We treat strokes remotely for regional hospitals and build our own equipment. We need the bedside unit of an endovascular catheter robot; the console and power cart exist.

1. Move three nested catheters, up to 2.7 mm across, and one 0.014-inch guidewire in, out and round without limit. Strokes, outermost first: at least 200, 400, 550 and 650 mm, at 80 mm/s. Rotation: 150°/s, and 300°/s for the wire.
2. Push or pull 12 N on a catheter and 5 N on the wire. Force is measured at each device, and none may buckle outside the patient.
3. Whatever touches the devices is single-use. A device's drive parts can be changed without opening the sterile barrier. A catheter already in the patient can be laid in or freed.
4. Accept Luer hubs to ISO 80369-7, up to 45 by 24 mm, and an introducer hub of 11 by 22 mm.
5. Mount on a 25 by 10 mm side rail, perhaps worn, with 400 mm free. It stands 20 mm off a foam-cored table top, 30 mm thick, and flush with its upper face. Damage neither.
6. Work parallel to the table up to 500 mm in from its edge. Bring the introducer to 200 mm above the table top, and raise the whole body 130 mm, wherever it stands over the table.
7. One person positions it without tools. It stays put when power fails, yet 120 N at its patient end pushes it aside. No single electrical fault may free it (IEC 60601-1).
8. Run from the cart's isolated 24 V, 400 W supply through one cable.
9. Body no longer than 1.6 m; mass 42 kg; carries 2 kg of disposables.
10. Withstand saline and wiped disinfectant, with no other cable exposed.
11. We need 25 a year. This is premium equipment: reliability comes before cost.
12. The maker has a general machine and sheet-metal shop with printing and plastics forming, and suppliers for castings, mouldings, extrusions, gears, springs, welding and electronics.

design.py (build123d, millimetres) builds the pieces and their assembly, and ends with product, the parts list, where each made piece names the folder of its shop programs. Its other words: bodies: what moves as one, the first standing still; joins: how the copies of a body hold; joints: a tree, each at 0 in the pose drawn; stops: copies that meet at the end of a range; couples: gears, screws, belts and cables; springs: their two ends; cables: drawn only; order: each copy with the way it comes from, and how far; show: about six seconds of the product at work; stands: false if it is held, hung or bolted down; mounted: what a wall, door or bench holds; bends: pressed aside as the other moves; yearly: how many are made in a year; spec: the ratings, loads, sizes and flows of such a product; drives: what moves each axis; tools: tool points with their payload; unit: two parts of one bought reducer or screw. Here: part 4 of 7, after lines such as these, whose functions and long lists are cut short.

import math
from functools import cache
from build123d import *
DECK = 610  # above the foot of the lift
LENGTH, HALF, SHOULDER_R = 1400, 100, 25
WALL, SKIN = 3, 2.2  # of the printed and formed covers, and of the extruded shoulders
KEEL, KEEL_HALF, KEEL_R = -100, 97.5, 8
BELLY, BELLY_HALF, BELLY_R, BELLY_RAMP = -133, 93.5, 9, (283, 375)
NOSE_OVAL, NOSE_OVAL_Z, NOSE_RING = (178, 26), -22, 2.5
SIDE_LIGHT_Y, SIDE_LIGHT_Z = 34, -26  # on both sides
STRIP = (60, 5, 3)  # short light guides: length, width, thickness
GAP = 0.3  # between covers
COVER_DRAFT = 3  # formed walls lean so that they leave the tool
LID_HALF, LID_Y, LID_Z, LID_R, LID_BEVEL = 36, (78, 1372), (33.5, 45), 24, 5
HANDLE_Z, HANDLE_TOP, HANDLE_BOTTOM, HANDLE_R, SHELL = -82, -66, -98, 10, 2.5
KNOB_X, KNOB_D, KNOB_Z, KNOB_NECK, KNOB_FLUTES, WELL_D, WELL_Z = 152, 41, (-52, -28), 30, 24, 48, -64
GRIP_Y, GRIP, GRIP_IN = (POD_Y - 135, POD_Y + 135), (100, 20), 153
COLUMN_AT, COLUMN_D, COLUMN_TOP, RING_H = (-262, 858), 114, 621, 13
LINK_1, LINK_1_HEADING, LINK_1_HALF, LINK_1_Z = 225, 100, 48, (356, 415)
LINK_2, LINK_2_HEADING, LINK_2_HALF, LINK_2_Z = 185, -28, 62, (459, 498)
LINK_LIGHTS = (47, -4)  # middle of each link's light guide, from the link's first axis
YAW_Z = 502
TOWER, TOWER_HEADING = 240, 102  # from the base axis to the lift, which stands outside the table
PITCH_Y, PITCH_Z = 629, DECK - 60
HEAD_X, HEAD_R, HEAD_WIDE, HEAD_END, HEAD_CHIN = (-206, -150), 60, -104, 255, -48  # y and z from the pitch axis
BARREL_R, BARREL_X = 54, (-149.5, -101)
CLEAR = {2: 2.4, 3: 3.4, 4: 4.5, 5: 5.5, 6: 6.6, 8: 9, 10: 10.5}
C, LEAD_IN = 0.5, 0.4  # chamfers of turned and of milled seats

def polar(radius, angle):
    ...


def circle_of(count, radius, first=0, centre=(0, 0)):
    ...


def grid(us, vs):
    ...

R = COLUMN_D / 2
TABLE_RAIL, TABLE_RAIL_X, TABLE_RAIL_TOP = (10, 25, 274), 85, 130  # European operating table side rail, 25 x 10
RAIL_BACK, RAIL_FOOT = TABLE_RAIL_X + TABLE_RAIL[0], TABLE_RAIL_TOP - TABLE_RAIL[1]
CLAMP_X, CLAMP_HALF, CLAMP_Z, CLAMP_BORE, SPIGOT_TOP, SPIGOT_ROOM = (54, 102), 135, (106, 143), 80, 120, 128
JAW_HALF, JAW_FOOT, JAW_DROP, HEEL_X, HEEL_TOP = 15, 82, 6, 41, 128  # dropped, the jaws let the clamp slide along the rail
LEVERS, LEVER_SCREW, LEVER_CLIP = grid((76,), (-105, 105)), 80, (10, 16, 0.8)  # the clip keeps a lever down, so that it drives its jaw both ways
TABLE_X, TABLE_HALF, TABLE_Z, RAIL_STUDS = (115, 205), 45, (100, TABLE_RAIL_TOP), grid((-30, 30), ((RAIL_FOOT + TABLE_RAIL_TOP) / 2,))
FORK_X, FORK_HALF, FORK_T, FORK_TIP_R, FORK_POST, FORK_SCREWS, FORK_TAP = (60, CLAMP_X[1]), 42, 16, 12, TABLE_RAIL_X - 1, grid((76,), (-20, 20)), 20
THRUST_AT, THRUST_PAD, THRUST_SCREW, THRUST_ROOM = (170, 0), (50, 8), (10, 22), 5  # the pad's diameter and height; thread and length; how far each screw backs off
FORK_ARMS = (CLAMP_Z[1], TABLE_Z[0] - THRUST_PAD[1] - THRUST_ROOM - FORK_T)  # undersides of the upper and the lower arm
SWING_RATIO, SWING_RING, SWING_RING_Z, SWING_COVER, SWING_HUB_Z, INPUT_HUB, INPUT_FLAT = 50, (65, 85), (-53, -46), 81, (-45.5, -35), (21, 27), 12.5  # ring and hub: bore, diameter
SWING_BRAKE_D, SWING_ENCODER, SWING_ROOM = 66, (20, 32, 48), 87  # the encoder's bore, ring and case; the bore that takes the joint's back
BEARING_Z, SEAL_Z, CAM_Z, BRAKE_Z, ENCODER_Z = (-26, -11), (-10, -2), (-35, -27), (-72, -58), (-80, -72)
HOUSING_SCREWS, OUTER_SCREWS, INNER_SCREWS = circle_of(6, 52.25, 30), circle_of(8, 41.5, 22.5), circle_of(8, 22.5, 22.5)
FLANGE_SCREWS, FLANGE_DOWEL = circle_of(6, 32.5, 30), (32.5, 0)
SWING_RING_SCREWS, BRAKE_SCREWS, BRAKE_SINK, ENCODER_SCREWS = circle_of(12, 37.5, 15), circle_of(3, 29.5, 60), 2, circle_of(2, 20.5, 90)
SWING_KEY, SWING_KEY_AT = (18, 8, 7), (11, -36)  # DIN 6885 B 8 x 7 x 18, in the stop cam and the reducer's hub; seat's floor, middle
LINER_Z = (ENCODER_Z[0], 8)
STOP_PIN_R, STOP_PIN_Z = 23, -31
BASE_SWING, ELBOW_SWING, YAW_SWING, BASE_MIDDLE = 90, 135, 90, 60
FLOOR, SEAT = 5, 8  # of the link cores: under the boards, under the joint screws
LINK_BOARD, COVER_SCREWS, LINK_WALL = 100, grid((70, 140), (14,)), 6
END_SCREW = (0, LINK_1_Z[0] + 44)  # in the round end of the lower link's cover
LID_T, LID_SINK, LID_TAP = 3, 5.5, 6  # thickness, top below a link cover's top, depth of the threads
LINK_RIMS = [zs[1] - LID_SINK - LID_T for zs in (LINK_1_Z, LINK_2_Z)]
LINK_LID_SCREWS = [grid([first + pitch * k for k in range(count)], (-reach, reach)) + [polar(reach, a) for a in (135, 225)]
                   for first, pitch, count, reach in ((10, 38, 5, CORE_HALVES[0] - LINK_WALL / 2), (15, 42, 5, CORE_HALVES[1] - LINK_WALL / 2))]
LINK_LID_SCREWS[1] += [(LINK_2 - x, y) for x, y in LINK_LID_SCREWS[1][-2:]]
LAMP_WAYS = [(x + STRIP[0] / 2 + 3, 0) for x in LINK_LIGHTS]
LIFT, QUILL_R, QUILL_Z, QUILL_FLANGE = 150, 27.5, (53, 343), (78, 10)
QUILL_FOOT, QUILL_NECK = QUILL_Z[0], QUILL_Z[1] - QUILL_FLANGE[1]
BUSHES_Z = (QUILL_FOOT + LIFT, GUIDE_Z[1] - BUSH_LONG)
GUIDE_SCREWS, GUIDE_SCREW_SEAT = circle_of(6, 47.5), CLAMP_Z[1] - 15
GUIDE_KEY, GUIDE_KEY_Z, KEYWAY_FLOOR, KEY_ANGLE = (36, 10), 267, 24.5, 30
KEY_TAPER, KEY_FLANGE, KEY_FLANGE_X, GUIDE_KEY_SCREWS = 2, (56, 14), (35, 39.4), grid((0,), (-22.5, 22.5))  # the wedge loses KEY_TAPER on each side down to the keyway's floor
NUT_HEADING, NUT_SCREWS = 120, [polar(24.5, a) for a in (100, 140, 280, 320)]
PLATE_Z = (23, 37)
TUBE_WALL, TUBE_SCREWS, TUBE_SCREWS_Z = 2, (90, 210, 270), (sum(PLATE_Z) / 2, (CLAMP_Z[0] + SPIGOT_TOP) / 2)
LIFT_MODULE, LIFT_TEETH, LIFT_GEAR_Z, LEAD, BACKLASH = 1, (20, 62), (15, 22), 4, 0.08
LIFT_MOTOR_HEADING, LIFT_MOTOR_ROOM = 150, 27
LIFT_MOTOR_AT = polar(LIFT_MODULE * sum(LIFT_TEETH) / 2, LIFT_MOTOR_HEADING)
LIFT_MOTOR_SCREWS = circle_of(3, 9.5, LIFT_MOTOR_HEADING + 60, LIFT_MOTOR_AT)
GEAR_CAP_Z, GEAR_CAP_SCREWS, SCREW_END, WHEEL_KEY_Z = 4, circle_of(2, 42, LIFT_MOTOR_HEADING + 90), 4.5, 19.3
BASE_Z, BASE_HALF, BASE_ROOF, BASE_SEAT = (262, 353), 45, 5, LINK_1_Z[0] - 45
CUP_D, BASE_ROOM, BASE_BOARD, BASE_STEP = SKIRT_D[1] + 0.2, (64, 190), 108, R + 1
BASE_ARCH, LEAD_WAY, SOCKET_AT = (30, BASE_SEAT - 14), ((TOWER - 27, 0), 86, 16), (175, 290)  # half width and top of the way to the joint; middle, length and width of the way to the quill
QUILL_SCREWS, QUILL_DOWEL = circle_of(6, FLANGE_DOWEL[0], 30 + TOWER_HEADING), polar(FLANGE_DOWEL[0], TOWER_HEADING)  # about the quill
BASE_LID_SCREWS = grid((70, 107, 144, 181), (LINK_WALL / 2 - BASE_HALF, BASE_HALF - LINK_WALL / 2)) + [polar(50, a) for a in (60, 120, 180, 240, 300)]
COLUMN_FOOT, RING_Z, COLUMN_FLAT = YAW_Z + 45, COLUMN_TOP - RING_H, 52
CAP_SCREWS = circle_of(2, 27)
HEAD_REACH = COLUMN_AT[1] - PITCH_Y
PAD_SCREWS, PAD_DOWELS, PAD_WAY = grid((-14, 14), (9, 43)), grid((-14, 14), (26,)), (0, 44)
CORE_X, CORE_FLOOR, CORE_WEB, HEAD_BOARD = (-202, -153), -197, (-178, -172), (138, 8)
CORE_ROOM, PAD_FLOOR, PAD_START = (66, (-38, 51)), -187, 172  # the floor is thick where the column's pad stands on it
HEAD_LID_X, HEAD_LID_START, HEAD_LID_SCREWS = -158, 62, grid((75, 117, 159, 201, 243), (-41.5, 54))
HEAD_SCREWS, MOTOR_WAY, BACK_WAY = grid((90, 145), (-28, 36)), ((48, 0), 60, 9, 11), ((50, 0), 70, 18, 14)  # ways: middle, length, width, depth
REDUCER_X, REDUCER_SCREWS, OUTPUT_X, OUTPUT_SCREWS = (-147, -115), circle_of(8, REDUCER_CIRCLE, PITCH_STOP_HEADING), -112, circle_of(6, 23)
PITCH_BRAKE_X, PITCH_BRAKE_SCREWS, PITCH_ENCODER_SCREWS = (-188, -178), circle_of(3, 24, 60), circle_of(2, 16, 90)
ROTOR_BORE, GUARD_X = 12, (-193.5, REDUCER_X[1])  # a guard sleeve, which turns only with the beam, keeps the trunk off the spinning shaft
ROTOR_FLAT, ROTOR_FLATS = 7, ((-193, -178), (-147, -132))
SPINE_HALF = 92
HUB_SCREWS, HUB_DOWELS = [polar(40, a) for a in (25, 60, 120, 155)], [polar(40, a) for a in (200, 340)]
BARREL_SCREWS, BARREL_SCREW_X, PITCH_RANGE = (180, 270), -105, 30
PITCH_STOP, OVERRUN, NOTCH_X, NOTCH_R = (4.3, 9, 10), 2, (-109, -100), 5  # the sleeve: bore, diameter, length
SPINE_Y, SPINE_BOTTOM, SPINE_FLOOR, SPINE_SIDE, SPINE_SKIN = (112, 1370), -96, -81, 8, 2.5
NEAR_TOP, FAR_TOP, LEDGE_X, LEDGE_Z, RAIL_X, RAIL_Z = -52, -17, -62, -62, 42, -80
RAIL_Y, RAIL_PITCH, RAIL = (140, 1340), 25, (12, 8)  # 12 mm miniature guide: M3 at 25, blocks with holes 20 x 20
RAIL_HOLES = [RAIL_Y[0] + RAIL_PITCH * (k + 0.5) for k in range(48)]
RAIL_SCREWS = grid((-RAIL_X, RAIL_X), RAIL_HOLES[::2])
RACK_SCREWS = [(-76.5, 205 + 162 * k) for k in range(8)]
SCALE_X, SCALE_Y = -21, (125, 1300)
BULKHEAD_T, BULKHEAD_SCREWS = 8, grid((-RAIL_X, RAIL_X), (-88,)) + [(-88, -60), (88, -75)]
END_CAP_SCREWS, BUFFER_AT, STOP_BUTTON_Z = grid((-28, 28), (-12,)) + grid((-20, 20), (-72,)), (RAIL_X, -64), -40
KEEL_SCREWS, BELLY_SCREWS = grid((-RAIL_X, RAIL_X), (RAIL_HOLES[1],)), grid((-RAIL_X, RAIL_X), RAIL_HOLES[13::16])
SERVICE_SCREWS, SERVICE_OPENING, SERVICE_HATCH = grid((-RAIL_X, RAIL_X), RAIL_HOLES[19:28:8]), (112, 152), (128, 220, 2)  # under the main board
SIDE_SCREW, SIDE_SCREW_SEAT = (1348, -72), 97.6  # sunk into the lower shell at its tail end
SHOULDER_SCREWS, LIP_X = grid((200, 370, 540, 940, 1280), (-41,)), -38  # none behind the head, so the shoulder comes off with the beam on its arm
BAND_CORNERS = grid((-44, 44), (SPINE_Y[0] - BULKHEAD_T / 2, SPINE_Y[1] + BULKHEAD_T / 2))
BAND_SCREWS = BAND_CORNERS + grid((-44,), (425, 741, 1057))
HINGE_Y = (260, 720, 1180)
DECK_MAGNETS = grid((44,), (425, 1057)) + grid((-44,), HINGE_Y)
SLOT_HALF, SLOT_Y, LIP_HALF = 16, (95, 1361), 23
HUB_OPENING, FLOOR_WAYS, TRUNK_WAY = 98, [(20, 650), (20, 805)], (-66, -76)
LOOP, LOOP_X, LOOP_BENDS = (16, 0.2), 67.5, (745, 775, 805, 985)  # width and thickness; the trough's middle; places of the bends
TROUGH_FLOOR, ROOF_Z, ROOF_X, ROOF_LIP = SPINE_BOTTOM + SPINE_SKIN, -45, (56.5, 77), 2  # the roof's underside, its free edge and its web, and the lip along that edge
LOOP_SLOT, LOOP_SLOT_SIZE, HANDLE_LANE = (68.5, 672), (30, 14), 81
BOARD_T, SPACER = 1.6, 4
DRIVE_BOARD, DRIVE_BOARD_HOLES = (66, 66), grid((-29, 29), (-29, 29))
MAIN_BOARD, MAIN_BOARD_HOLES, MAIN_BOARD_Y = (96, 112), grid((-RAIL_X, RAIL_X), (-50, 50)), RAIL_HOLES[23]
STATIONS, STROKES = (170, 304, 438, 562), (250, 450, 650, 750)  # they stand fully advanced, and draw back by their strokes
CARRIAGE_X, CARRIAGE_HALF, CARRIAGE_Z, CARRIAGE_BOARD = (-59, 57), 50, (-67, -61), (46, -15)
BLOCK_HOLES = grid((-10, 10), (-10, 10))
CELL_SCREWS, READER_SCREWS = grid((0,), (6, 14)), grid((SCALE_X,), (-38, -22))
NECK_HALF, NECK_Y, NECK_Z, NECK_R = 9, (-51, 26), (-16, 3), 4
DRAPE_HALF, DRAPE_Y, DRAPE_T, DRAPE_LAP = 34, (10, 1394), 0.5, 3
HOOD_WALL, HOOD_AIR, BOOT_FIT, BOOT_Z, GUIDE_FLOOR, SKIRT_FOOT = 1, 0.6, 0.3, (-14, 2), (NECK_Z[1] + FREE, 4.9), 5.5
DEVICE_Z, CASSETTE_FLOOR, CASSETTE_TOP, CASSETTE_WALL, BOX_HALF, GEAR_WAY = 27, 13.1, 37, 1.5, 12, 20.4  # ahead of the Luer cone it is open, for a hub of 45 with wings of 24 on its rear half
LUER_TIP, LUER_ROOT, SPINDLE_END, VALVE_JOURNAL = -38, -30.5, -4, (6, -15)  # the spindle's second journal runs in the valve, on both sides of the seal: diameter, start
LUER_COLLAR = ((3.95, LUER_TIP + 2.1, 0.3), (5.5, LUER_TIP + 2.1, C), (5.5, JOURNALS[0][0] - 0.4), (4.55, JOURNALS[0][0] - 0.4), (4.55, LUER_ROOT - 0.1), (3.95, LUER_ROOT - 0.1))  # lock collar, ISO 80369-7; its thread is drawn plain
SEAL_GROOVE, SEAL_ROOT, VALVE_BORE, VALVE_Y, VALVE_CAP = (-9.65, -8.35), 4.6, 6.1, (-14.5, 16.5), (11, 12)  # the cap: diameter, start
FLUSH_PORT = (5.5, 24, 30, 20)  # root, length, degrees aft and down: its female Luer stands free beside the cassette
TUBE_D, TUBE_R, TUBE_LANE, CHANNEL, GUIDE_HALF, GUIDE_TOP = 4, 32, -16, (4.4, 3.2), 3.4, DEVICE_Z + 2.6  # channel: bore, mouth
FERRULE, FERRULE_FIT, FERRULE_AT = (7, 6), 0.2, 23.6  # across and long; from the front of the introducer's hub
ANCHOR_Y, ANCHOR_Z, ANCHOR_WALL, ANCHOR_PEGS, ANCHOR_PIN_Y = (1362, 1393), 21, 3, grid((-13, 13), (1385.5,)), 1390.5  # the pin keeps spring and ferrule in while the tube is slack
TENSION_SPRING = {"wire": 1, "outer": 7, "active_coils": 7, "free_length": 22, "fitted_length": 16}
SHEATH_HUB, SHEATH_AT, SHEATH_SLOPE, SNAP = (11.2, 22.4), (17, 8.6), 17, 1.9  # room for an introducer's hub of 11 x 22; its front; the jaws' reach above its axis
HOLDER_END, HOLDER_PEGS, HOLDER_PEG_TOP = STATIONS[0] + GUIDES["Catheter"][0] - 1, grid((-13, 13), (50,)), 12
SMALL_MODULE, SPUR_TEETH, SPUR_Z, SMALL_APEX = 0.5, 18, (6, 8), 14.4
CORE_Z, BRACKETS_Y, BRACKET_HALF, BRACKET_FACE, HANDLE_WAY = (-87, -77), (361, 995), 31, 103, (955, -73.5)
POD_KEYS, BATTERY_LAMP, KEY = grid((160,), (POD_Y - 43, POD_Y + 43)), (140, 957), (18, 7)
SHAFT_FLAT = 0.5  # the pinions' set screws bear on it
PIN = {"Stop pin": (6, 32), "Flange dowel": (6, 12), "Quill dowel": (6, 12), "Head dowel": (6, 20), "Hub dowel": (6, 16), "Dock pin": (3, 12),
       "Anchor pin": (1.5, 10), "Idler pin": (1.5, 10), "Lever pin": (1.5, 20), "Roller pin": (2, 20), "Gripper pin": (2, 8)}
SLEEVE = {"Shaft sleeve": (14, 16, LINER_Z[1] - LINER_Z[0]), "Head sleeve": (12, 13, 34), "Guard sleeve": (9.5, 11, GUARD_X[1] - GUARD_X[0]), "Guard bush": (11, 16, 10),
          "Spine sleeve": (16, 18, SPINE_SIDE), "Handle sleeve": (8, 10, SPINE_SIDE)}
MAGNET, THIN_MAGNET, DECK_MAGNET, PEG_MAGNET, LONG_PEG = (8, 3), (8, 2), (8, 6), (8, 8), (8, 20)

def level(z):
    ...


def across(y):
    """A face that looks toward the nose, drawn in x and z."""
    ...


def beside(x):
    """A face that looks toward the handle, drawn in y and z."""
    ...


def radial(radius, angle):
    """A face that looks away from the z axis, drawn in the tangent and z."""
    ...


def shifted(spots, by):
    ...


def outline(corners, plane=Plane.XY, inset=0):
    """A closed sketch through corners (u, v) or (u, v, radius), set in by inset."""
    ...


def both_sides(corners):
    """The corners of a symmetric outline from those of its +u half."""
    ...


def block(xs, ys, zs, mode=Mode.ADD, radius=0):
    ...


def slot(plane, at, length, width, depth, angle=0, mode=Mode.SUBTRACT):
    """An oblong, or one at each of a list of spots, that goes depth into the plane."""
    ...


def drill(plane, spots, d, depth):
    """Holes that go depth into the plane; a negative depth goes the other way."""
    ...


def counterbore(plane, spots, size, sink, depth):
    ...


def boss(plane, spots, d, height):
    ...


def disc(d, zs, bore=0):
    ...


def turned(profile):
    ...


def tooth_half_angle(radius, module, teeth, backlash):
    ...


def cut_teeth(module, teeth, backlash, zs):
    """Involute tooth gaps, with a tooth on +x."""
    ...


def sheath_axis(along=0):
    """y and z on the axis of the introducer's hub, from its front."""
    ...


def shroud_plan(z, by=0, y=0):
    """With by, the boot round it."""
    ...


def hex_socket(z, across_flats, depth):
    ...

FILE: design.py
@cache
def make_table_rail():
    with BuildPart() as rail:
        block((TABLE_RAIL_X, TABLE_RAIL_X + TABLE_RAIL[0]), (-TABLE_RAIL[2] / 2, TABLE_RAIL[2] / 2), (TABLE_RAIL_TOP - TABLE_RAIL[1], TABLE_RAIL_TOP))
    return rail.part


@cache
def make_table_top():
    """A piece of its edge, with the studs that carry the rail."""
    with BuildPart() as top:
        block(TABLE_X, (-TABLE_HALF, TABLE_HALF), TABLE_Z)
        boss(beside(RAIL_BACK), RAIL_STUDS, 12, TABLE_X[0] - RAIL_BACK)
    return top.part


@cache
def make_thrust_screw():
    (d, high), (size, long) = THRUST_PAD, THRUST_SCREW
    with BuildPart() as screw:
        turned(((0, 0), (d / 2, 0, C), (d / 2, 3), (size, high), (size / 2, high), (size / 2, high + long, 1), (0, high + long)))
        hex_socket(high + long, size / 2, size / 2)
    return screw.part


@cache
def make_clamp_lever():
    with BuildPart() as lever:
        turned(((0, -LEVER_SCREW), (5, -LEVER_SCREW, 1), (5, 0), (9.5, 0, 1), (9.5, 26, 2), (0, 26)))
        loft([outline([(-w, 20 + lift - h, 2), (w, 20 + lift - h, 2), (w, 20 + lift + h, 2), (-w, 20 + lift + h, 2)], beside(x)) for x, w, h, lift in ((0, 7, 4, 0), (70, 5, 3, 12))])
    return lever.part


@cache
def make_socket():
    with BuildPart() as socket:
        turned(((0, -20), (8, -20, 1), (8, 0), (11, 0), (11, 3, C), (9, 3), (9, 11, C), (7, 11), (7, 2), (0, 2)))
        boss(level(2), circle_of(12, 4.5), 1.2, 7)
        block((-1, 1), (6, 7.5), (2, 10))
    return socket.part


@cache
def make_bearing_outer():
    with BuildPart() as ring:
        turned(((29.7, BEARING_Z[0]), (47.5, BEARING_Z[0], 0.6), (47.5, BEARING_Z[1], 0.6), (29.7, BEARING_Z[1]), (29.7, -15), (33.2, -18.5), (29.7, -22)))
        counterbore(level(BEARING_Z[1]), OUTER_SCREWS, 4, 4.4, 15)
    return ring.part


@cache
def make_bearing_inner():
    with BuildPart() as ring:
        turned(((17.5, BEARING_Z[0], 0.6), (29.5, BEARING_Z[0]), (29.5, -21.9), (32.9, -18.5), (29.5, -15.1), (29.5, BEARING_Z[1]), (17.5, BEARING_Z[1], 0.6)))
        drill(level(BEARING_Z[1]), INNER_SCREWS, 4, 15)
    return ring.part


@cache
def make_swing_reducer_case():
    """The toothed ring, and the cover that carries the input's bearing."""
    (bore, d), (z0, z1) = SWING_RING, SWING_RING_Z
    with BuildPart() as case:
        turned(((INPUT_HUB[1] / 2 + 0.05, BRAKE_Z[1]), (SWING_COVER / 2, BRAKE_Z[1], C), (SWING_COVER / 2, z0), (d / 2, z0, C), (d / 2, z1, C), (bore / 2 - 1, z1), (bore / 2 - 1, z0), (INPUT_HUB[1] / 2 + 0.05, z0)))
        drill(level(z1), SWING_RING_SCREWS, CLEAR[3], z1 - BRAKE_Z[1])
        drill(level(z0), BRAKE_SCREWS, 3, z0 - BRAKE_Z[1])
    return case.part


@cache
def make_swing_reducer_output():
    """The flexible cup on its keyed hub."""
    (z0, z1), cup, mouth = SWING_HUB_Z, SWING_RING[0] / 2 - 1.2, SWING_RING_Z[0] + 0.3
    with BuildPart() as output:
        turned(((15, z0), (22, z0), (22, z1 - 2), (cup - 0.8, z1 - 2), (cup - 0.8, mouth), (cup, mouth), (cup, z1 - 1), (22, z1 - 1), (22, z1), (15, z1, C)))
        block((0, 18.3), (-SWING_KEY[1] / 2, SWING_KEY[1] / 2), SWING_HUB_Z, Mode.SUBTRACT)
    return output.part


@cache
def make_swing_wave_generator():
    """Its hollow hub has a flat for the brake."""
    (bore, d), (z0, z1) = INPUT_HUB, SWING_RING_Z
    with BuildPart() as generator:
        disc(SWING_RING[0] - 4.4, (z0 + C, z1 - C))
        disc(d, (BRAKE_Z[0] + C, z1), bore)
        block((INPUT_FLAT, d), (-d, d), BRAKE_Z, Mode.SUBTRACT)
    return generator.part

@cache
def make_swing_brake():
    (z0, z1), r = BRAKE_Z, SWING_BRAKE_D / 2
    with BuildPart() as brake:
        turned(((16.7, z0), (r, z0), (r, z1, C), (16.7, z1), (16.7, z1 - 1.5), (25.7, z1 - 1.5), (25.7, z1 - 4), (16.7, z1 - 4)))
        counterbore(level(z0), BRAKE_SCREWS, 3, -BRAKE_SINK, z0 - z1)
        drill(level(z0), ENCODER_SCREWS, 3, -5)
    return brake.part


@cache
def make_swing_brake_rotor():
    """One friction disc, 44 across at the middle of its lining: springs of 120 N give its torque."""
    z0, z1 = BRAKE_Z
    with BuildPart() as rotor:
        disc(33, (z0 + 1, z1 - C))
        disc(51, (z1 - 3.8, z1 - 1.7))
        d_bore(BRAKE_Z, INPUT_HUB[1] + 0.04, INPUT_FLAT)
    return rotor.part


@cache
def make_swing_encoder():
    with BuildPart() as encoder:
        disc(SWING_ENCODER[2], ENCODER_Z, SWING_ENCODER[1] + 0.4)
        drill(level(ENCODER_Z[1]), ENCODER_SCREWS, CLEAR[3], ENCODER_Z[1] - ENCODER_Z[0])
    return encoder.part


@cache
def make_lead_screw():
    with BuildPart() as screw:
        turned(((0, SCREW_END), (4, SCREW_END, C), (4, LIFT_GEAR_Z[0] + 0.5), (5, LIFT_GEAR_Z[0] + 0.5), (5, PLATE_Z[1]), (6.5, PLATE_Z[1]), (6.5, PLATE_Z[1] + 4), (8, PLATE_Z[1] + 4, 1), (8, QUILL_FOOT + LIFT + 35, 1), (0, QUILL_FOOT + LIFT + 35)))
        slot(beside(5), (0, WHEEL_KEY_Z), 7, 3, 1.8, 90)
    return screw.part


@cache
def make_lead_nut():
    with BuildPart() as nut:
        with BuildSketch(level(QUILL_FOOT - 6)):
            Circle(QUILL_R - 0.1)
            Rectangle(60, 25, rotation=NUT_HEADING, mode=Mode.INTERSECT)
        extrude(amount=6)
        disc(24, (QUILL_FOOT, QUILL_FOOT + 28))
        drill(level(QUILL_FOOT + 28), [(0, 0)], 16.1, 34)
        drill(level(QUILL_FOOT), NUT_SCREWS, CLEAR[3], 6)
    return nut.part


@cache
def make_gearmotor(d, length, pilot, shaft, screw, spots):
    """Gearhead, motor and encoder behind the face at z = 0."""
    with BuildPart() as motor:
        gear, rear = -0.38 * length, 8 - length
        turned(((shaft / 2 + 0.05, -8), (shaft / 2 + 0.05, 1), (pilot / 2, 1), (pilot / 2, 0), (d / 2, 0, 0.3), (d / 2, gear), (d / 2 - 0.4, gear), (d / 2 - 0.4, rear), (d / 2, rear), (d / 2, -length, C), (0, -length), (0, -8)))
        drill(level(0), spots, screw, 5)
    return motor.part


@cache
def make_motor_shaft(d, length, flat=0):
    with BuildPart() as shaft:
        turned(((0, -7.9), (d / 2, -7.9), (d / 2, length, 0.3), (0, length)))
        if flat:
            block((d / 2 - flat, d), (-d, d), (length / 3, length), Mode.SUBTRACT)
    return shaft.part


def d_bore(zs, d=16, flat=ROTOR_FLAT):
    """The bore of a hub on the flatted end of a shaft."""
    with BuildSketch(level(zs[0])) as bore:
        Circle(d / 2)
        with Locations((flat + 0.02, 0)):
            Rectangle(2, d, align=(Align.MIN, Align.CENTER), mode=Mode.SUBTRACT)
    extrude(bore.sketch, zs[1] - zs[0], mode=Mode.SUBTRACT)


@cache
def make_pitch_stator():
    with BuildPart() as stator:
        turned(((17, -169), (19, -169), (19, -171, 1), (27, -171, 1), (27, -169), (29.98, -169), (29.98, -157), (27, -157), (27, -155, 1), (19, -155, 1), (19, -157), (17, -157)))
        drill(level(-155), circle_of(12, 22.5), 2.5, 16)
    return stator.part


@cache
def make_reducer_case():
    with BuildPart() as case:
        turned(((32, REDUCER_X[0], C), (48, REDUCER_X[0], C), (48, REDUCER_X[1], C), (32, REDUCER_X[1]), (32, -118), (35, -121), (32, -124)))
        drill(level(REDUCER_X[1]), REDUCER_SCREWS, CLEAR[4], 32)
    return case.part


@cache
def make_reducer_output():
    with BuildPart() as output:
        turned(((30.7, -144), (31.8, -144), (31.8, -123.9), (34.7, -121), (31.8, -118.1), (31.8, OUTPUT_X, C), (15, OUTPUT_X, C), (15, -114.5), (8, -114.5), (8, -125), (30.7, -125)))
        drill(level(OUTPUT_X), OUTPUT_SCREWS, 5, 11)
    return output.part


@cache
def make_wave_generator():
    with BuildPart() as generator:
        turned(((0, -145), (11, -145), (11, -143), (30.5, -143), (30.5, -134), (24, -134), (24, -137), (11, -137), (11, -133), (0, -133)))
        d_bore((-145, -133))
    return generator.part


@cache
def make_pitch_brake():
    with BuildPart() as brake:
        turned(((11.2, PITCH_BRAKE_X[0]), (28, PITCH_BRAKE_X[0], C), (28, PITCH_BRAKE_X[1], C), (11.2, PITCH_BRAKE_X[1]), (11.2, -179.5), (20.2, -179.5), (20.2, -181.9), (11.2, -181.9)))
        drill(level(PITCH_BRAKE_X[1]), PITCH_BRAKE_SCREWS, CLEAR[3], 10)
        drill(level(PITCH_BRAKE_X[0]), PITCH_ENCODER_SCREWS, 2, -4.5)
    return brake.part


@cache
def make_pitch_brake_rotor():
    with BuildPart() as rotor:
        turned(((0, -187.5), (11, -187.5), (11, -181.7), (20, -181.7), (20, -179.7), (11, -179.7), (11, -178.5), (0, -178.5)))
        d_bore(PITCH_BRAKE_X)
    return rotor.part


@cache
def make_pitch_encoder():
    with BuildPart() as encoder:
        disc(38, (-193, PITCH_BRAKE_X[0]), 24.4)
        drill(level(PITCH_BRAKE_X[0]), PITCH_ENCODER_SCREWS, CLEAR[2], 5)
    return encoder.part


@cache
def make_pitch_encoder_ring():
    with BuildPart() as ring:
        disc(24, (-192.5, -188.5))
        d_bore((-193, -188))
    return ring.part


def rail_section(y, gap=0):
    half, top = RAIL[0] / 2 + gap, RAIL[1] + gap
    return outline(both_sides([(half, 0), (half, 4.5), (half - 1.2, 5.7), (half, 6.9), (half, top)]), across(y))


@cache
def make_guide_rail():
    with BuildPart() as rail:
        extrude(rail_section(RAIL_Y[0]), RAIL_Y[0] - RAIL_Y[1])
        counterbore(level(RAIL[1]), grid((0,), RAIL_HOLES), 3, 3.5, RAIL[1])
    return rail.part


@cache
def make_guide_block():
    with BuildPart() as guide:
        block((-13.5, 13.5), (-22.5, 22.5), (3, 13), radius=1)
        extrude(rail_section(-23, 0.05), -46, mode=Mode.SUBTRACT)
        drill(level(13), BLOCK_HOLES, 3, 4)
    return guide.part


@cache
def make_load_cell():
    zs = (CARRIAGE_Z[1], NECK_Z[0])
    with BuildPart() as cell:
        block((-7, 7), (2, 18), zs)
        drill(beside(7), grid((10,), (zs[0] + 16, zs[1] - 16)), 12, 14)
        block((-7, 7), (7, 13), (zs[0] + 16, zs[1] - 16), Mode.SUBTRACT)
        drill(level(zs[1]), CELL_SCREWS, 3, 7.5)
        drill(level(zs[0]), CELL_SCREWS, 3, -7.5)
    return cell.part


@cache
def make_read_head():
    with BuildPart() as head:
        block((SCALE_X - 6, SCALE_X + 6), (-44, -16), (SPINE_FLOOR + 2, CARRIAGE_Z[0]), radius=1)
        drill(level(CARRIAGE_Z[0]), READER_SCREWS, 3, 6)
    return head.part


@cache
def make_buffer():
    with BuildPart() as buffer:
        turned(((0, -6), (2, -6, 0.4), (2, 0), (6, 0), (6, 8, 1), (0, 8)))
    return buffer.part


def boot_notches(z, high):
    for y in STATIONS:
        extrude(shroud_plan(z, BOOT_FIT + HOOD_WALL, y), high, mode=Mode.SUBTRACT)


@cache
def make_slot_lip():
    """A plain strip that meets its twin and that each boot folds aside; it is drawn with notches there"""
    with BuildPart() as lip:
        block((0, LIP_HALF), (SLOT_Y[0] - 4, SLOT_Y[1] + 4), (-1, 0))
        boot_notches(-1, 1)
    return lip.part


@cache
def make_drape_lip(side):
    """The near (1) strip lies flat, and the far (-1) one laps over it; both are drawn with notches where the boots fold them aside"""
    lift = DRAPE_T * (side < 0)
    under = [(side * LIP_HALF, DRAPE_T), *[(-2 * DRAPE_LAP - 2, DRAPE_T), (-DRAPE_LAP - 1, DRAPE_T + lift)] * (side < 0), (-side * DRAPE_LAP, DRAPE_T + lift)]
    with BuildPart() as lip:
        extrude(outline(under + shifted(under[::-1], (0, DRAPE_T)), across(SLOT_Y[0] - 4)), SLOT_Y[0] - SLOT_Y[1] - 8)
        boot_notches(0, BOOT_Z[1])
    return lip.part


@cache
def make_mitre_gear(module, teeth, mount, hub, bore):
    """Its pitch cone's apex is the origin, and its teeth look toward +z."""
    pitch_r = module * teeth / 2
    cone = pitch_r * math.sqrt(2)
    points = []
    for k in range(teeth):
        for side, heights in ((-1, (-1.25, -0.5, 0, 0.5, 1)), (1, (1, 0.5, 0, -0.5, -1.25))):
            for h in (module * h for h in heights):
                half = math.sqrt(2) * tooth_half_angle(cone + h, module, teeth * math.sqrt(2), module / 10)
                points.append(polar(pitch_r * math.tan(math.pi / 4 + math.atan(h / cone)), 360 * k / teeth + side * half))
    with BuildPart() as gear:
        loft([outline([(x * s, y * s) for x, y in points], level(-pitch_r * s)) for s in (1.06, 0.72)], ruled=True)
        boss(level(-mount + 0.1), [(0, 0)], hub, mount - pitch_r)
        drill(level(0), [(0, 0)], bore, mount)
    return gear.part


@cache
def make_spur_gear(bore):
    with BuildPart() as gear:
        disc(SMALL_MODULE * (SPUR_TEETH + 2), SPUR_Z, bore)
        cut_teeth(SMALL_MODULE, SPUR_TEETH, SMALL_MODULE / 10, SPUR_Z)
    return gear.part


@cache
def make_valve():
    (front, rear), (d, cap), (root, long, aft, down) = VALVE_Y, VALVE_CAP, FLUSH_PORT
    with BuildPart() as valve:
        turned(((VALVE_BORE / 2, front, 0.3), (4.5, front), (4.5, cap), (d / 2, cap), (d / 2, rear, C), (0, rear), (0, SPINDLE_END + 0.3), (VALVE_BORE / 2, SPINDLE_END + 0.3)))
        out, along = polar(1, aft)
        branch = Plane((0, 0, root), z_dir=(*polar(out, down), along))
        boss(branch, [(0, 0)], 6.5, long)
        drill(branch, [(0, 0)], 2.5, -long)
        drill(branch.offset(long), [(0, 0)], 4.3, 7.5)
        drill(level(rear), [(0, 0)], 2.9, rear - front)
    return valve.part


@cache
def make_spindle_seal():
    with BuildPart() as seal:
        Torus(2.75, 0.5)
    return seal.part


@cache
def make_luer_collar():
    with BuildPart() as collar:
        turned(LUER_COLLAR)
    return collar.part


@cache
def make_hinge_leaf(side):
    """The pin lies along y, on the leaves' outer face."""
    with BuildPart() as leaf:
        block((0, 2), (-15, 15), sorted((2.1 * side, 6.5 * side)))
        for y0, y1 in ((-5, 5),) if side > 0 else ((-15, -5.1), (5.1, 15)):
            boss(across(y1), [(0, 0)], 4, y1 - y0)
            block((0, 2), (y0, y1), sorted((0, 2.1 * side)))
        if side > 0:
            drill(across(-5), [(0, 0)], 2.05, 10)
        else:
            boss(across(6), [(0, 0)], 2, 12)
    return leaf.part


@cache
def make_stop_button():
    with BuildPart() as button:
        turned(((0, -28), (8, -28, C), (8, 0), (10.5, 0), (10.5, 3), (7, 3), (7, 9), (14.5, 9, 1), (14.5, 17, 4), (0, 17)))
    return button.part


@cache
def make_key():
    with BuildPart() as key:
        slot(level(0), (0, 0), *KEY, 9, 90, Mode.ADD)
        slot(level(0), (0, 0), KEY[0] + 3, KEY[1] + 3, -3, 90, Mode.ADD)
        fillet(key.faces().sort_by(Axis.Z)[-1].edges(), 1)
        slot(level(3), (0, 0), KEY[0] - 2, 2.4, 1, 90)
    return key.part


@cache
def make_key_lens():
    with BuildPart() as lens:
        slot(level(3.1), (0, 0), KEY[0] - 2, 2.4, 1.1, 90, Mode.ADD)
    return lens.part


@cache
def make_lamp():
    with BuildPart() as lamp:
        turned(((0, -8), (2.5, -8), (2.5, 0), (3.2, 0), (3.2, 0.8, 0.4), (0, 0.8)))
    return lamp.part


@cache
def make_battery_lamp():
    with BuildPart() as lamp:
        slot(level(0.6), (0, 0), *KEY, 8, 90, Mode.ADD)
    return lamp.part


@cache
def make_grip_switch():
    with BuildPart() as switch:
        block((-GRIP[0] / 2, GRIP[0] / 2), (-GRIP[1] / 2, GRIP[1] / 2), (0, 4), radius=9)
        fillet(switch.faces().sort_by(Axis.Z)[-1].edges(), 1)
    return switch.part


@cache
def make_knob_encoder():
    with BuildPart() as encoder:
        block((-8, 8), (-8, 8), (WELL_Z - SHELL - 9, WELL_Z - SHELL), radius=1)
        disc(10, (WELL_Z - SHELL, WELL_Z + 6.5))
        drill(level(WELL_Z + 6.5), [(0, 0)], 6.1, 14)
    return encoder.part


# ================================================================ where each copy sits, and on which body
ELBOW_AT = tuple(a - b for a, b in zip(COLUMN_AT, polar(LINK_2, LINK_2_HEADING)))
BASE_AT = tuple(a - b for a, b in zip(ELBOW_AT, polar(LINK_1, LINK_1_HEADING)))
BASE, COLUMN, BEAM, HEAD_AT = Pos(*BASE_AT), Pos(*COLUMN_AT), Pos(0, 0, DECK), Pos(0, PITCH_Y, PITCH_Z)
STAND, BRACKET = BASE * Pos(*polar(TOWER, TOWER_HEADING)), BASE * Rot(0, 0, TOWER_HEADING)
LOWER, UPPER = BASE * Rot(0, 0, LINK_1_HEADING), Pos(*ELBOW_AT) * Rot(0, 0, LINK_2_HEADING)
PITCH_AXIS, FLIP = HEAD_AT * beside(0).location, Rot(180, 0, 0)
CARRIAGES = [BEAM * Pos(0, y) for y in STATIONS]
ALONG_DEVICE = Pos(0, 0, DEVICE_Z) * Rot(-90, 0, 0)
ELBOW_BEND = LINK_2_HEADING - LINK_1_HEADING
PLACES, BODIES = {}, {}


def fit(name, body, *places):
    for place in places:
        PLACES.setdefault(name, []).append(place)
        BODIES.setdefault(body, []).append(f"{name}-{len(PLACES[name])}")


def on(frame, plane, spots, flip=False):
    """Places on a face; their z looks out of it, or with flip into it."""
    return [frame * plane.location * Pos(*spot) * (FLIP if flip else Location()) for spot in spots]


def fit_board(name, body, frame, holes):
    fit(name, body, frame * Pos(0, 0, SPACER))
    fit("Board spacer", body, *on(frame, level(0), holes))
    fit("Board screw", body, *on(frame, level(SPACER + BOARD_T), holes))


# table clamp
for name in ("Table rail", "Table top"):
    fit(name, "table", STAND)
for name in ("Clamp body", "Upper fork", "Lower fork"):
    fit(name, "base", STAND)
fit("Fork screw", "base", *on(STAND, level(FORK_ARMS[0] + FORK_T), FORK_SCREWS))
for k, z in enumerate(TABLE_Z[::-1], 1):
    fit("Thrust screw", f"thrust screw {k}", *on(STAND, level(z), [THRUST_AT], k == 2))
for k, (x, y) in enumerate(LEVERS, 1):
    fit("Clamp jaw", f"clamp jaw {k}", STAND * Pos(0, y))
    fit("Clamp lever", f"clamp lever {k}", STAND * Pos(x, y, CLAMP_Z[1]) * Rot(0, 0, math.copysign(90, y)))
    fit("Lever clip", f"clamp lever {k}", STAND * Pos(x, y, CLAMP_Z[0] - 0.1) * FLIP)
    fit("Jaw nut", f"clamp lever {k}", STAND * Pos(x, y, JAW_FOOT - JAW_DROP) * FLIP)

# lift
for name in ("Lift guide", "Lift tube", "Lift plate", "Gear cap"):
    fit(name, "base", STAND)
fit("Guide bush", "base", *[STAND * Pos(0, 0, z) for z in BUSHES_Z])
fit("Guide screw", "base", *on(STAND, level(GUIDE_SCREW_SEAT), GUIDE_SCREWS, True))
fit("Guide key", "base", STAND * Pos(0, 0, GUIDE_KEY_Z))
fit("Guide key screw", "base", *on(STAND, beside(KEY_FLANGE_X[1] - 3), shifted(GUIDE_KEY_SCREWS, (0, GUIDE_KEY_Z))))
fit("Tube screw", "base", *[p for z in TUBE_SCREWS_Z for a in TUBE_SCREWS for p in on(STAND, radial(R, a), [(0, z)])])
fit("Gear cap screw", "base", *on(STAND, level(PLATE_Z[0] - 5), GEAR_CAP_SCREWS, True))
fit("Screw bearing outer ring", "base", *[STAND * Pos(0, 0, z) for z in (PLATE_Z[0], PLATE_Z[1] - 6)])
fit("Screw bearing inner ring", "lift screw", *PLACES["Screw bearing outer ring"])
LIFT_MOTOR = STAND * Pos(*LIFT_MOTOR_AT) * Rot(0, 0, LIFT_MOTOR_HEADING)
fit("Lift motor", "base", LIFT_MOTOR * Pos(0, 0, PLATE_Z[1]) * FLIP)
fit("Lift motor screw", "base", *on(STAND, level(PLATE_Z[0] + 6), LIFT_MOTOR_SCREWS, True))
LIFT_PINION = LIFT_MOTOR * Rot(0, 0, (LIFT_MOTOR_HEADING * LIFT_TEETH[1] % 360 + 180) / LIFT_TEETH[0])
fit("Lift motor shaft", "lift motor", LIFT_PINION * Pos(0, 0, PLATE_Z[1]) * FLIP)
fit("Lift pinion", "lift motor", LIFT_PINION)
fit("Lift pinion screw", "lift motor", *on(LIFT_PINION, beside(7 - SHAFT_FLAT), [(0, LIFT_GEAR_Z[0] - 3)]))
fit("Lead screw", "lift screw", STAND)
fit("Lift wheel", "lift screw", STAND)
fit("Wheel key", "lift screw", *on(STAND, beside(3.2), [(0, WHEEL_KEY_Z)]))
fit("Wheel nut", "lift screw", STAND * Pos(0, 0, LIFT_GEAR_Z[0]) * FLIP)
for name in ("Quill", "Lead nut", "Lift skirt"):
    fit(name, "quill", STAND)
fit("Lead nut screw", "quill", *on(STAND, level(QUILL_FOOT - 6), NUT_SCREWS, True))

# base bracket
for name in ("Base bracket", "Bracket lid"):
    fit(name, "quill", BRACKET)
fit("Quill screw", "quill", *on(STAND, level(BASE_Z[1] - 5), QUILL_SCREWS))
fit("Quill dowel", "quill", *on(STAND, level(QUILL_Z[1] - 7), [QUILL_DOWEL]))
fit("Lid screw", "quill", *on(BRACKET, level(BASE_Z[0] - LID_T), BASE_LID_SCREWS, True))
fit("Supply socket", "quill", *on(BRACKET, across(-BASE_HALF), [SOCKET_AT]))
fit_board("Drive board", "quill", BRACKET * Pos(BASE_BOARD, 0, BASE_Z[1] - BASE_ROOF) * FLIP, DRIVE_BOARD_HOLES)

# swing joints: the housing's body and frame, then the shaft's
YAW_FRAME = COLUMN * Pos(0, 0, YAW_Z) * FLIP
SWINGS = [("quill", BASE * Pos(0, 0, LINK_1_Z[0]) * Rot(0, 0, BASE_MIDDLE), "lower link", LOWER * Pos(0, 0, LINK_1_Z[0])),
          ("lower link", LOWER * Pos(LINK_1, 0, LINK_2_Z[0]), "upper link", UPPER * Pos(0, 0, LINK_2_Z[0])),
          ("head", YAW_FRAME, "upper link", YAW_FRAME)]
SWING_ROTORS = ("base rotor", "elbow rotor", "yaw rotor")
for (outer, housing, inner, shaft), cam, rotor in zip(SWINGS, ("Swing cam", "Elbow cam", "Swing cam"), SWING_ROTORS):
    for name in ("Joint housing", "Bearing outer ring", "Swing reducer case", "Swing brake", "Swing encoder"):
        fit(name, outer, housing)
    for name in ("Joint shaft", "Bearing inner ring", "Swing reducer output", cam):
        fit(name, inner, shaft)
    for name in ("Swing wave generator", "Swing brake rotor"):
        fit(name, rotor, housing)
    fit("Housing screw", outer, *on(housing, level(-9), HOUSING_SCREWS))
    fit("Outer ring screw", outer, *on(housing, level(BEARING_Z[1] - 4.4), OUTER_SCREWS))
    fit("Swing reducer screw", outer, *on(housing, level(BRAKE_Z[1]), SWING_RING_SCREWS, True))
    fit("Brake screw", outer, *on(housing, level(BRAKE_Z[0] + BRAKE_SINK), BRAKE_SCREWS, True))
    fit("Encoder screw", outer, *on(housing, level(ENCODER_Z[0]), ENCODER_SCREWS, True))
    fit("Joint seal", outer, housing * Pos(0, 0, SEAL_Z[0]))
    fit("Stop pin", outer, *on(housing, radial(STOP_PIN_R, 180), [(0, STOP_PIN_Z)]))
    fit("Inner ring screw", inner, *on(shaft, level(-4.5), INNER_SCREWS))
    fit("Flange screw", inner, *on(shaft, level(SEAT), FLANGE_SCREWS))
    fit("Flange dowel", inner, *on(shaft, level(-7), [FLANGE_DOWEL]))
    fit("Brake key", inner, *on(shaft, beside(SWING_KEY_AT[0]), [(0, SWING_KEY_AT[1])]))
    fit("Shaft sleeve", inner, shaft * Pos(0, 0, LINER_Z[0]))
    fit("Encoder ring", inner, shaft * Pos(0, 0, ENCODER_Z[0]))

# links
LINKS = (("Lower link", LOWER, LINK_1_HALF, LINK_1_Z), ("Upper link", UPPER, LINK_2_HALF, LINK_2_Z))
for k, (name, frame, half, (z0, z1)) in enumerate(LINKS):
    body, lid = name.lower(), level(LINK_RIMS[k] + LID_T)
    for piece in (name, name + " lid", name + " cover"):
        fit(piece, body, frame)
    fit("Lid screw", body, *on(frame, lid, LINK_LID_SCREWS[k]))
    fit("Lid grommet", body, *on(frame, lid, [LAMP_WAYS[k]]))
    fit("Light strip", body, frame * Pos(LINK_LIGHTS[k], 0, z1))
    fit("Short LED tape", body, frame * lid.location * Pos(LINK_LIGHTS[k], 0) * Rot(0, 0, 90))
    for side in (1, -1):
        fit("Link cover screw", body, *on(frame, across(side * half), shifted(COVER_SCREWS, (0, z0)), side > 0))
fit("Link cover screw", "lower link", *on(LOWER, beside(-LINK_1_HALF), [END_SCREW], True))
fit_board("Drive board", "lower link", LOWER * Pos(LINK_BOARD, 0, LINK_1_Z[0] + FLOOR), DRIVE_BOARD_HOLES)

# column, head and pitch drive
for name in ("Column", "Light ring", "Column cap"):
    fit(name, "head", COLUMN)
fit("LED ring", "head", COLUMN * Pos(0, 0, RING_Z + 2.5))
fit("Column cap screw", "head", *on(COLUMN, level(COLUMN_TOP - 2.2), CAP_SCREWS))
for name in ("Head core", "Head lid", "Upper head shell", "Lower head shell"):
    fit(name, "head", HEAD_AT)
fit("Lid screw", "head", *on(HEAD_AT, beside(HEAD_LID_X + LID_T), HEAD_LID_SCREWS))
fit("Head screw", "head", *on(HEAD_AT, beside(PAD_FLOOR), shifted(PAD_SCREWS, (HEAD_REACH, 0))))
fit("Head dowel", "head", *on(HEAD_AT, beside(COLUMN_AT[0] + COLUMN_FLAT - 10), shifted(PAD_DOWELS, (HEAD_REACH, 0))))
fit("Head sleeve", "head", *on(HEAD_AT, beside(PAD_FLOOR - SLEEVE["Head sleeve"][2]), shifted([PAD_WAY], (HEAD_REACH, 0))))
fit("Head shell screw", "head", *on(HEAD_AT, beside(HEAD_X[0]), HEAD_SCREWS, True))
fit_board("Drive board", "head", PITCH_AXIS * Pos(*HEAD_BOARD, CORE_FLOOR), DRIVE_BOARD_HOLES)
for name in ("Pitch stator", "Motor cap", "Reducer case", "Pitch brake", "Pitch encoder"):
    fit(name, "head", PITCH_AXIS)
fit("Rotor bearing outer ring", "head", *[PITCH_AXIS * Pos(0, 0, x) for x in (CORE_WEB[0] + 1, CORE_X[1])])
fit("Rotor bearing inner ring", "pitch rotor", *PLACES["Rotor bearing outer ring"])
fit("Reducer screw", "head", *on(PITCH_AXIS, level(REDUCER_X[1]), REDUCER_SCREWS[1:]))
fit("Pitch stop", "head", *on(PITCH_AXIS, level(REDUCER_X[1]), REDUCER_SCREWS[:1]))
fit("Pitch stop screw", "head", *on(PITCH_AXIS, level(REDUCER_X[1] + PITCH_STOP[2]), REDUCER_SCREWS[:1]))
fit("Pitch brake screw", "head", *on(PITCH_AXIS, level(PITCH_BRAKE_X[0]), PITCH_BRAKE_SCREWS, True))
fit("Pitch encoder screw", "head", *on(PITCH_AXIS, level(-193), PITCH_ENCODER_SCREWS, True))
for name in ("Rotor shaft", "Wave generator", "Pitch brake rotor", "Pitch encoder ring"):
    fit(name, "pitch rotor", PITCH_AXIS)
fit("Pitch rotor", "pitch rotor", PITCH_AXIS * Pos(0, 0, -170))
fit("Reducer output", "beam", PITCH_AXIS)
fit("Guard sleeve", "beam", PITCH_AXIS * Pos(0, 0, GUARD_X[0]))
fit("Guard bush", "beam", PITCH_AXIS * Pos(0, 0, GUARD_X[1] - SLEEVE["Guard bush"][2]))
fit("Pitch hub", "beam", PITCH_AXIS)
fit("Output screw", "beam", *on(PITCH_AXIS, level(-SPINE_HALF - 8), OUTPUT_SCREWS))
fit("Hub dowel", "beam", *on(PITCH_AXIS, level(-SPINE_HALF - 9), HUB_DOWELS))
fit("Spine screw", "beam", *on(PITCH_AXIS, level(SPINE_SIDE - SPINE_HALF), HUB_SCREWS))
fit("Barrel", "beam", HEAD_AT)
fit("Barrel screw", "beam", *[p for a in BARREL_SCREWS for p in on(PITCH_AXIS, radial(BARREL_R, a), [(0, BARREL_SCREW_X)])])

# beam
for name in ("Spine", "Rack", "Band", "Far shoulder", "Lower shell", "Service hatch", "Nose cap", "Tail cap", "Cover", "Drape", "Near drape lip", "Far drape lip", "Sheath holder", "Tube anchor"):
    fit(name, "beam", BEAM)
fit("Guide rail", "beam", *[BEAM * Pos(x, 0, RAIL_Z) for x in (-RAIL_X, RAIL_X)])
fit("Spine sleeve", "beam", *on(BEAM, beside(-SPINE_HALF), [(PITCH_Y, TRUNK_WAY[0])]))
fit("Floor grommet", "beam", *on(BEAM, level(SPINE_BOTTOM), [(TRUNK_WAY[1], PITCH_Y)], True))
fit("Way grommet", "beam", *on(BEAM, level(SPINE_BOTTOM), FLOOR_WAYS, True))
fit("Handle sleeve", "beam", *on(BEAM, beside(SPINE_HALF - SPINE_SIDE), [HANDLE_WAY]))
fit("Loop clip", "beam", BEAM * Pos(LOOP_X, LOOP_SLOT[1] + LOOP_SLOT_SIZE[1] / 2 + 1, TROUGH_FLOOR))
fit("Rail screw", "beam", *on(BEAM, level(RAIL_Z + RAIL[1] - 3.5), RAIL_SCREWS))
fit("Rack screw", "beam", *on(BEAM, level(LEDGE_Z + 4), RACK_SCREWS))
fit("Magnetic scale", "beam", BEAM * Pos(SCALE_X, sum(SCALE_Y) / 2, SPINE_FLOOR))
for y, rear in zip(SPINE_Y, (False, True)):
    fit("Bulkhead", "beam", BEAM * Pos(0, y - BULKHEAD_T * (not rear)))
    fit("Bulkhead screw", "beam", *on(BEAM, across(y + (BULKHEAD_T if rear else -BULKHEAD_T)), BULKHEAD_SCREWS, rear))
    fit("End cap screw", "beam", *on(BEAM, across(y), END_CAP_SCREWS, not rear))
    fit("Buffer", "beam", *on(BEAM, across(y), [BUFFER_AT], not rear))
fit_board("Main board", "beam", BEAM * Pos(0, MAIN_BOARD_Y, SPINE_BOTTOM) * Rot(0, 180, 0), MAIN_BOARD_HOLES)
for name, spots, bottom in (("Keel", KEEL_SCREWS, KEEL), ("Belly", BELLY_SCREWS, BELLY)):
    fit(name + " boss", "beam", *on(BEAM, level(bottom + WALL), spots))
    fit(name + " screw", "beam", *on(BEAM, level(bottom), spots, True))
fit("Belly boss", "beam", *on(BEAM, level(BELLY + WALL), SERVICE_SCREWS))
fit("Service screw", "beam", *on(BEAM, level(BELLY - SERVICE_HATCH[2]), SERVICE_SCREWS, True))
fit("Shoulder screw", "beam", *on(BEAM, beside(1.5 - HALF), SHOULDER_SCREWS, True))
for side in (1, -1):
    fit("Side spacer", "beam", *on(BEAM, beside(side * SPINE_HALF), [SIDE_SCREW], side < 0))
    fit("Side screw", "beam", *on(BEAM, beside(side * SIDE_SCREW_SEAT), [SIDE_SCREW], side < 0))
fit("Band screw", "beam", *on(BEAM, level(0), BAND_SCREWS))
fit("Slot lip", "beam", BEAM * Pos(0, 0, -SKIN), BEAM * Pos(0, 0, -SKIN - 1) * Rot(0, 180, 0))
NOSE = BEAM * across(2).location * Pos(0, NOSE_OVAL_Z)
fit("Nose ring", "beam", NOSE)
fit("Nose face", "beam", NOSE)
fit("Nose LED tape", "beam", NOSE * Rot(180, 0, 90))
for side in (1, -1):
    light = BEAM * Plane((side * 99.4, SIDE_LIGHT_Y, SIDE_LIGHT_Z), x_dir=(0, 1, 0), z_dir=(side, 0, 0)).location
    fit("Light strip", "beam", light)
    fit("Short LED tape", "beam", light * Pos(0, 0, -STRIP[2]) * Rot(180, 0, 90))
fit("Stop button", "beam", *on(BEAM, across(LENGTH), [(0, STOP_BUTTON_Z)], True))
fit("Stop button nut", "beam", *on(BEAM, across(LENGTH - WALL), [(0, STOP_BUTTON_Z)]))
fit("Long peg magnet", "beam", *on(BEAM, level(HOLDER_PEG_TOP - LONG_PEG[1]), HOLDER_PEGS + ANCHOR_PEGS))
fit("Holder magnet", "beam", *on(BEAM, level(HOLDER_PEG_TOP), HOLDER_PEGS + ANCHOR_PEGS))
SPRING_SEAT = BEAM * Pos(TUBE_LANE, ANCHOR_Y[0] + ANCHOR_WALL, ANCHOR_Z)
fit("Tension spring", "beam", SPRING_SEAT * Rot(-90, 0, 0))
fit("Anchor pin", "beam", *on(BEAM, beside(TUBE_LANE - PIN["Anchor pin"][1] / 2), [(ANCHOR_PIN_Y, ANCHOR_Z)]))
fit("Tube ferrule", "beam", BEAM * Pos(0, *sheath_axis(FERRULE_AT)) * Rot(SHEATH_SLOPE, 0, 0), SPRING_SEAT * Pos(0, TENSION_SPRING["fitted_length"]))
fit("Cover foot", "beam", *[BEAM * Pos(x, y) * Rot(0, 0, 180 * (x < 0)) for x, y in BAND_CORNERS + DECK_MAGNETS])
fit("Cover magnet", "beam", *on(BEAM, level(4), BAND_CORNERS + DECK_MAGNETS))
fit("Deck magnet", "beam", *on(BEAM, level(4 - DECK_MAGNET[1]), DECK_MAGNETS))
HINGES = [BEAM * Pos(-LID_HALF, y, LID_Z[0] - GAP / 2) * Rot(0, COVER_DRAFT, 0) * Pos(-2, 0) for y in HINGE_Y]
fit("Hinge base", "beam", *HINGES)
fit("Hinge leaf", "lid", *HINGES)
fit("Lid", "lid", BEAM)
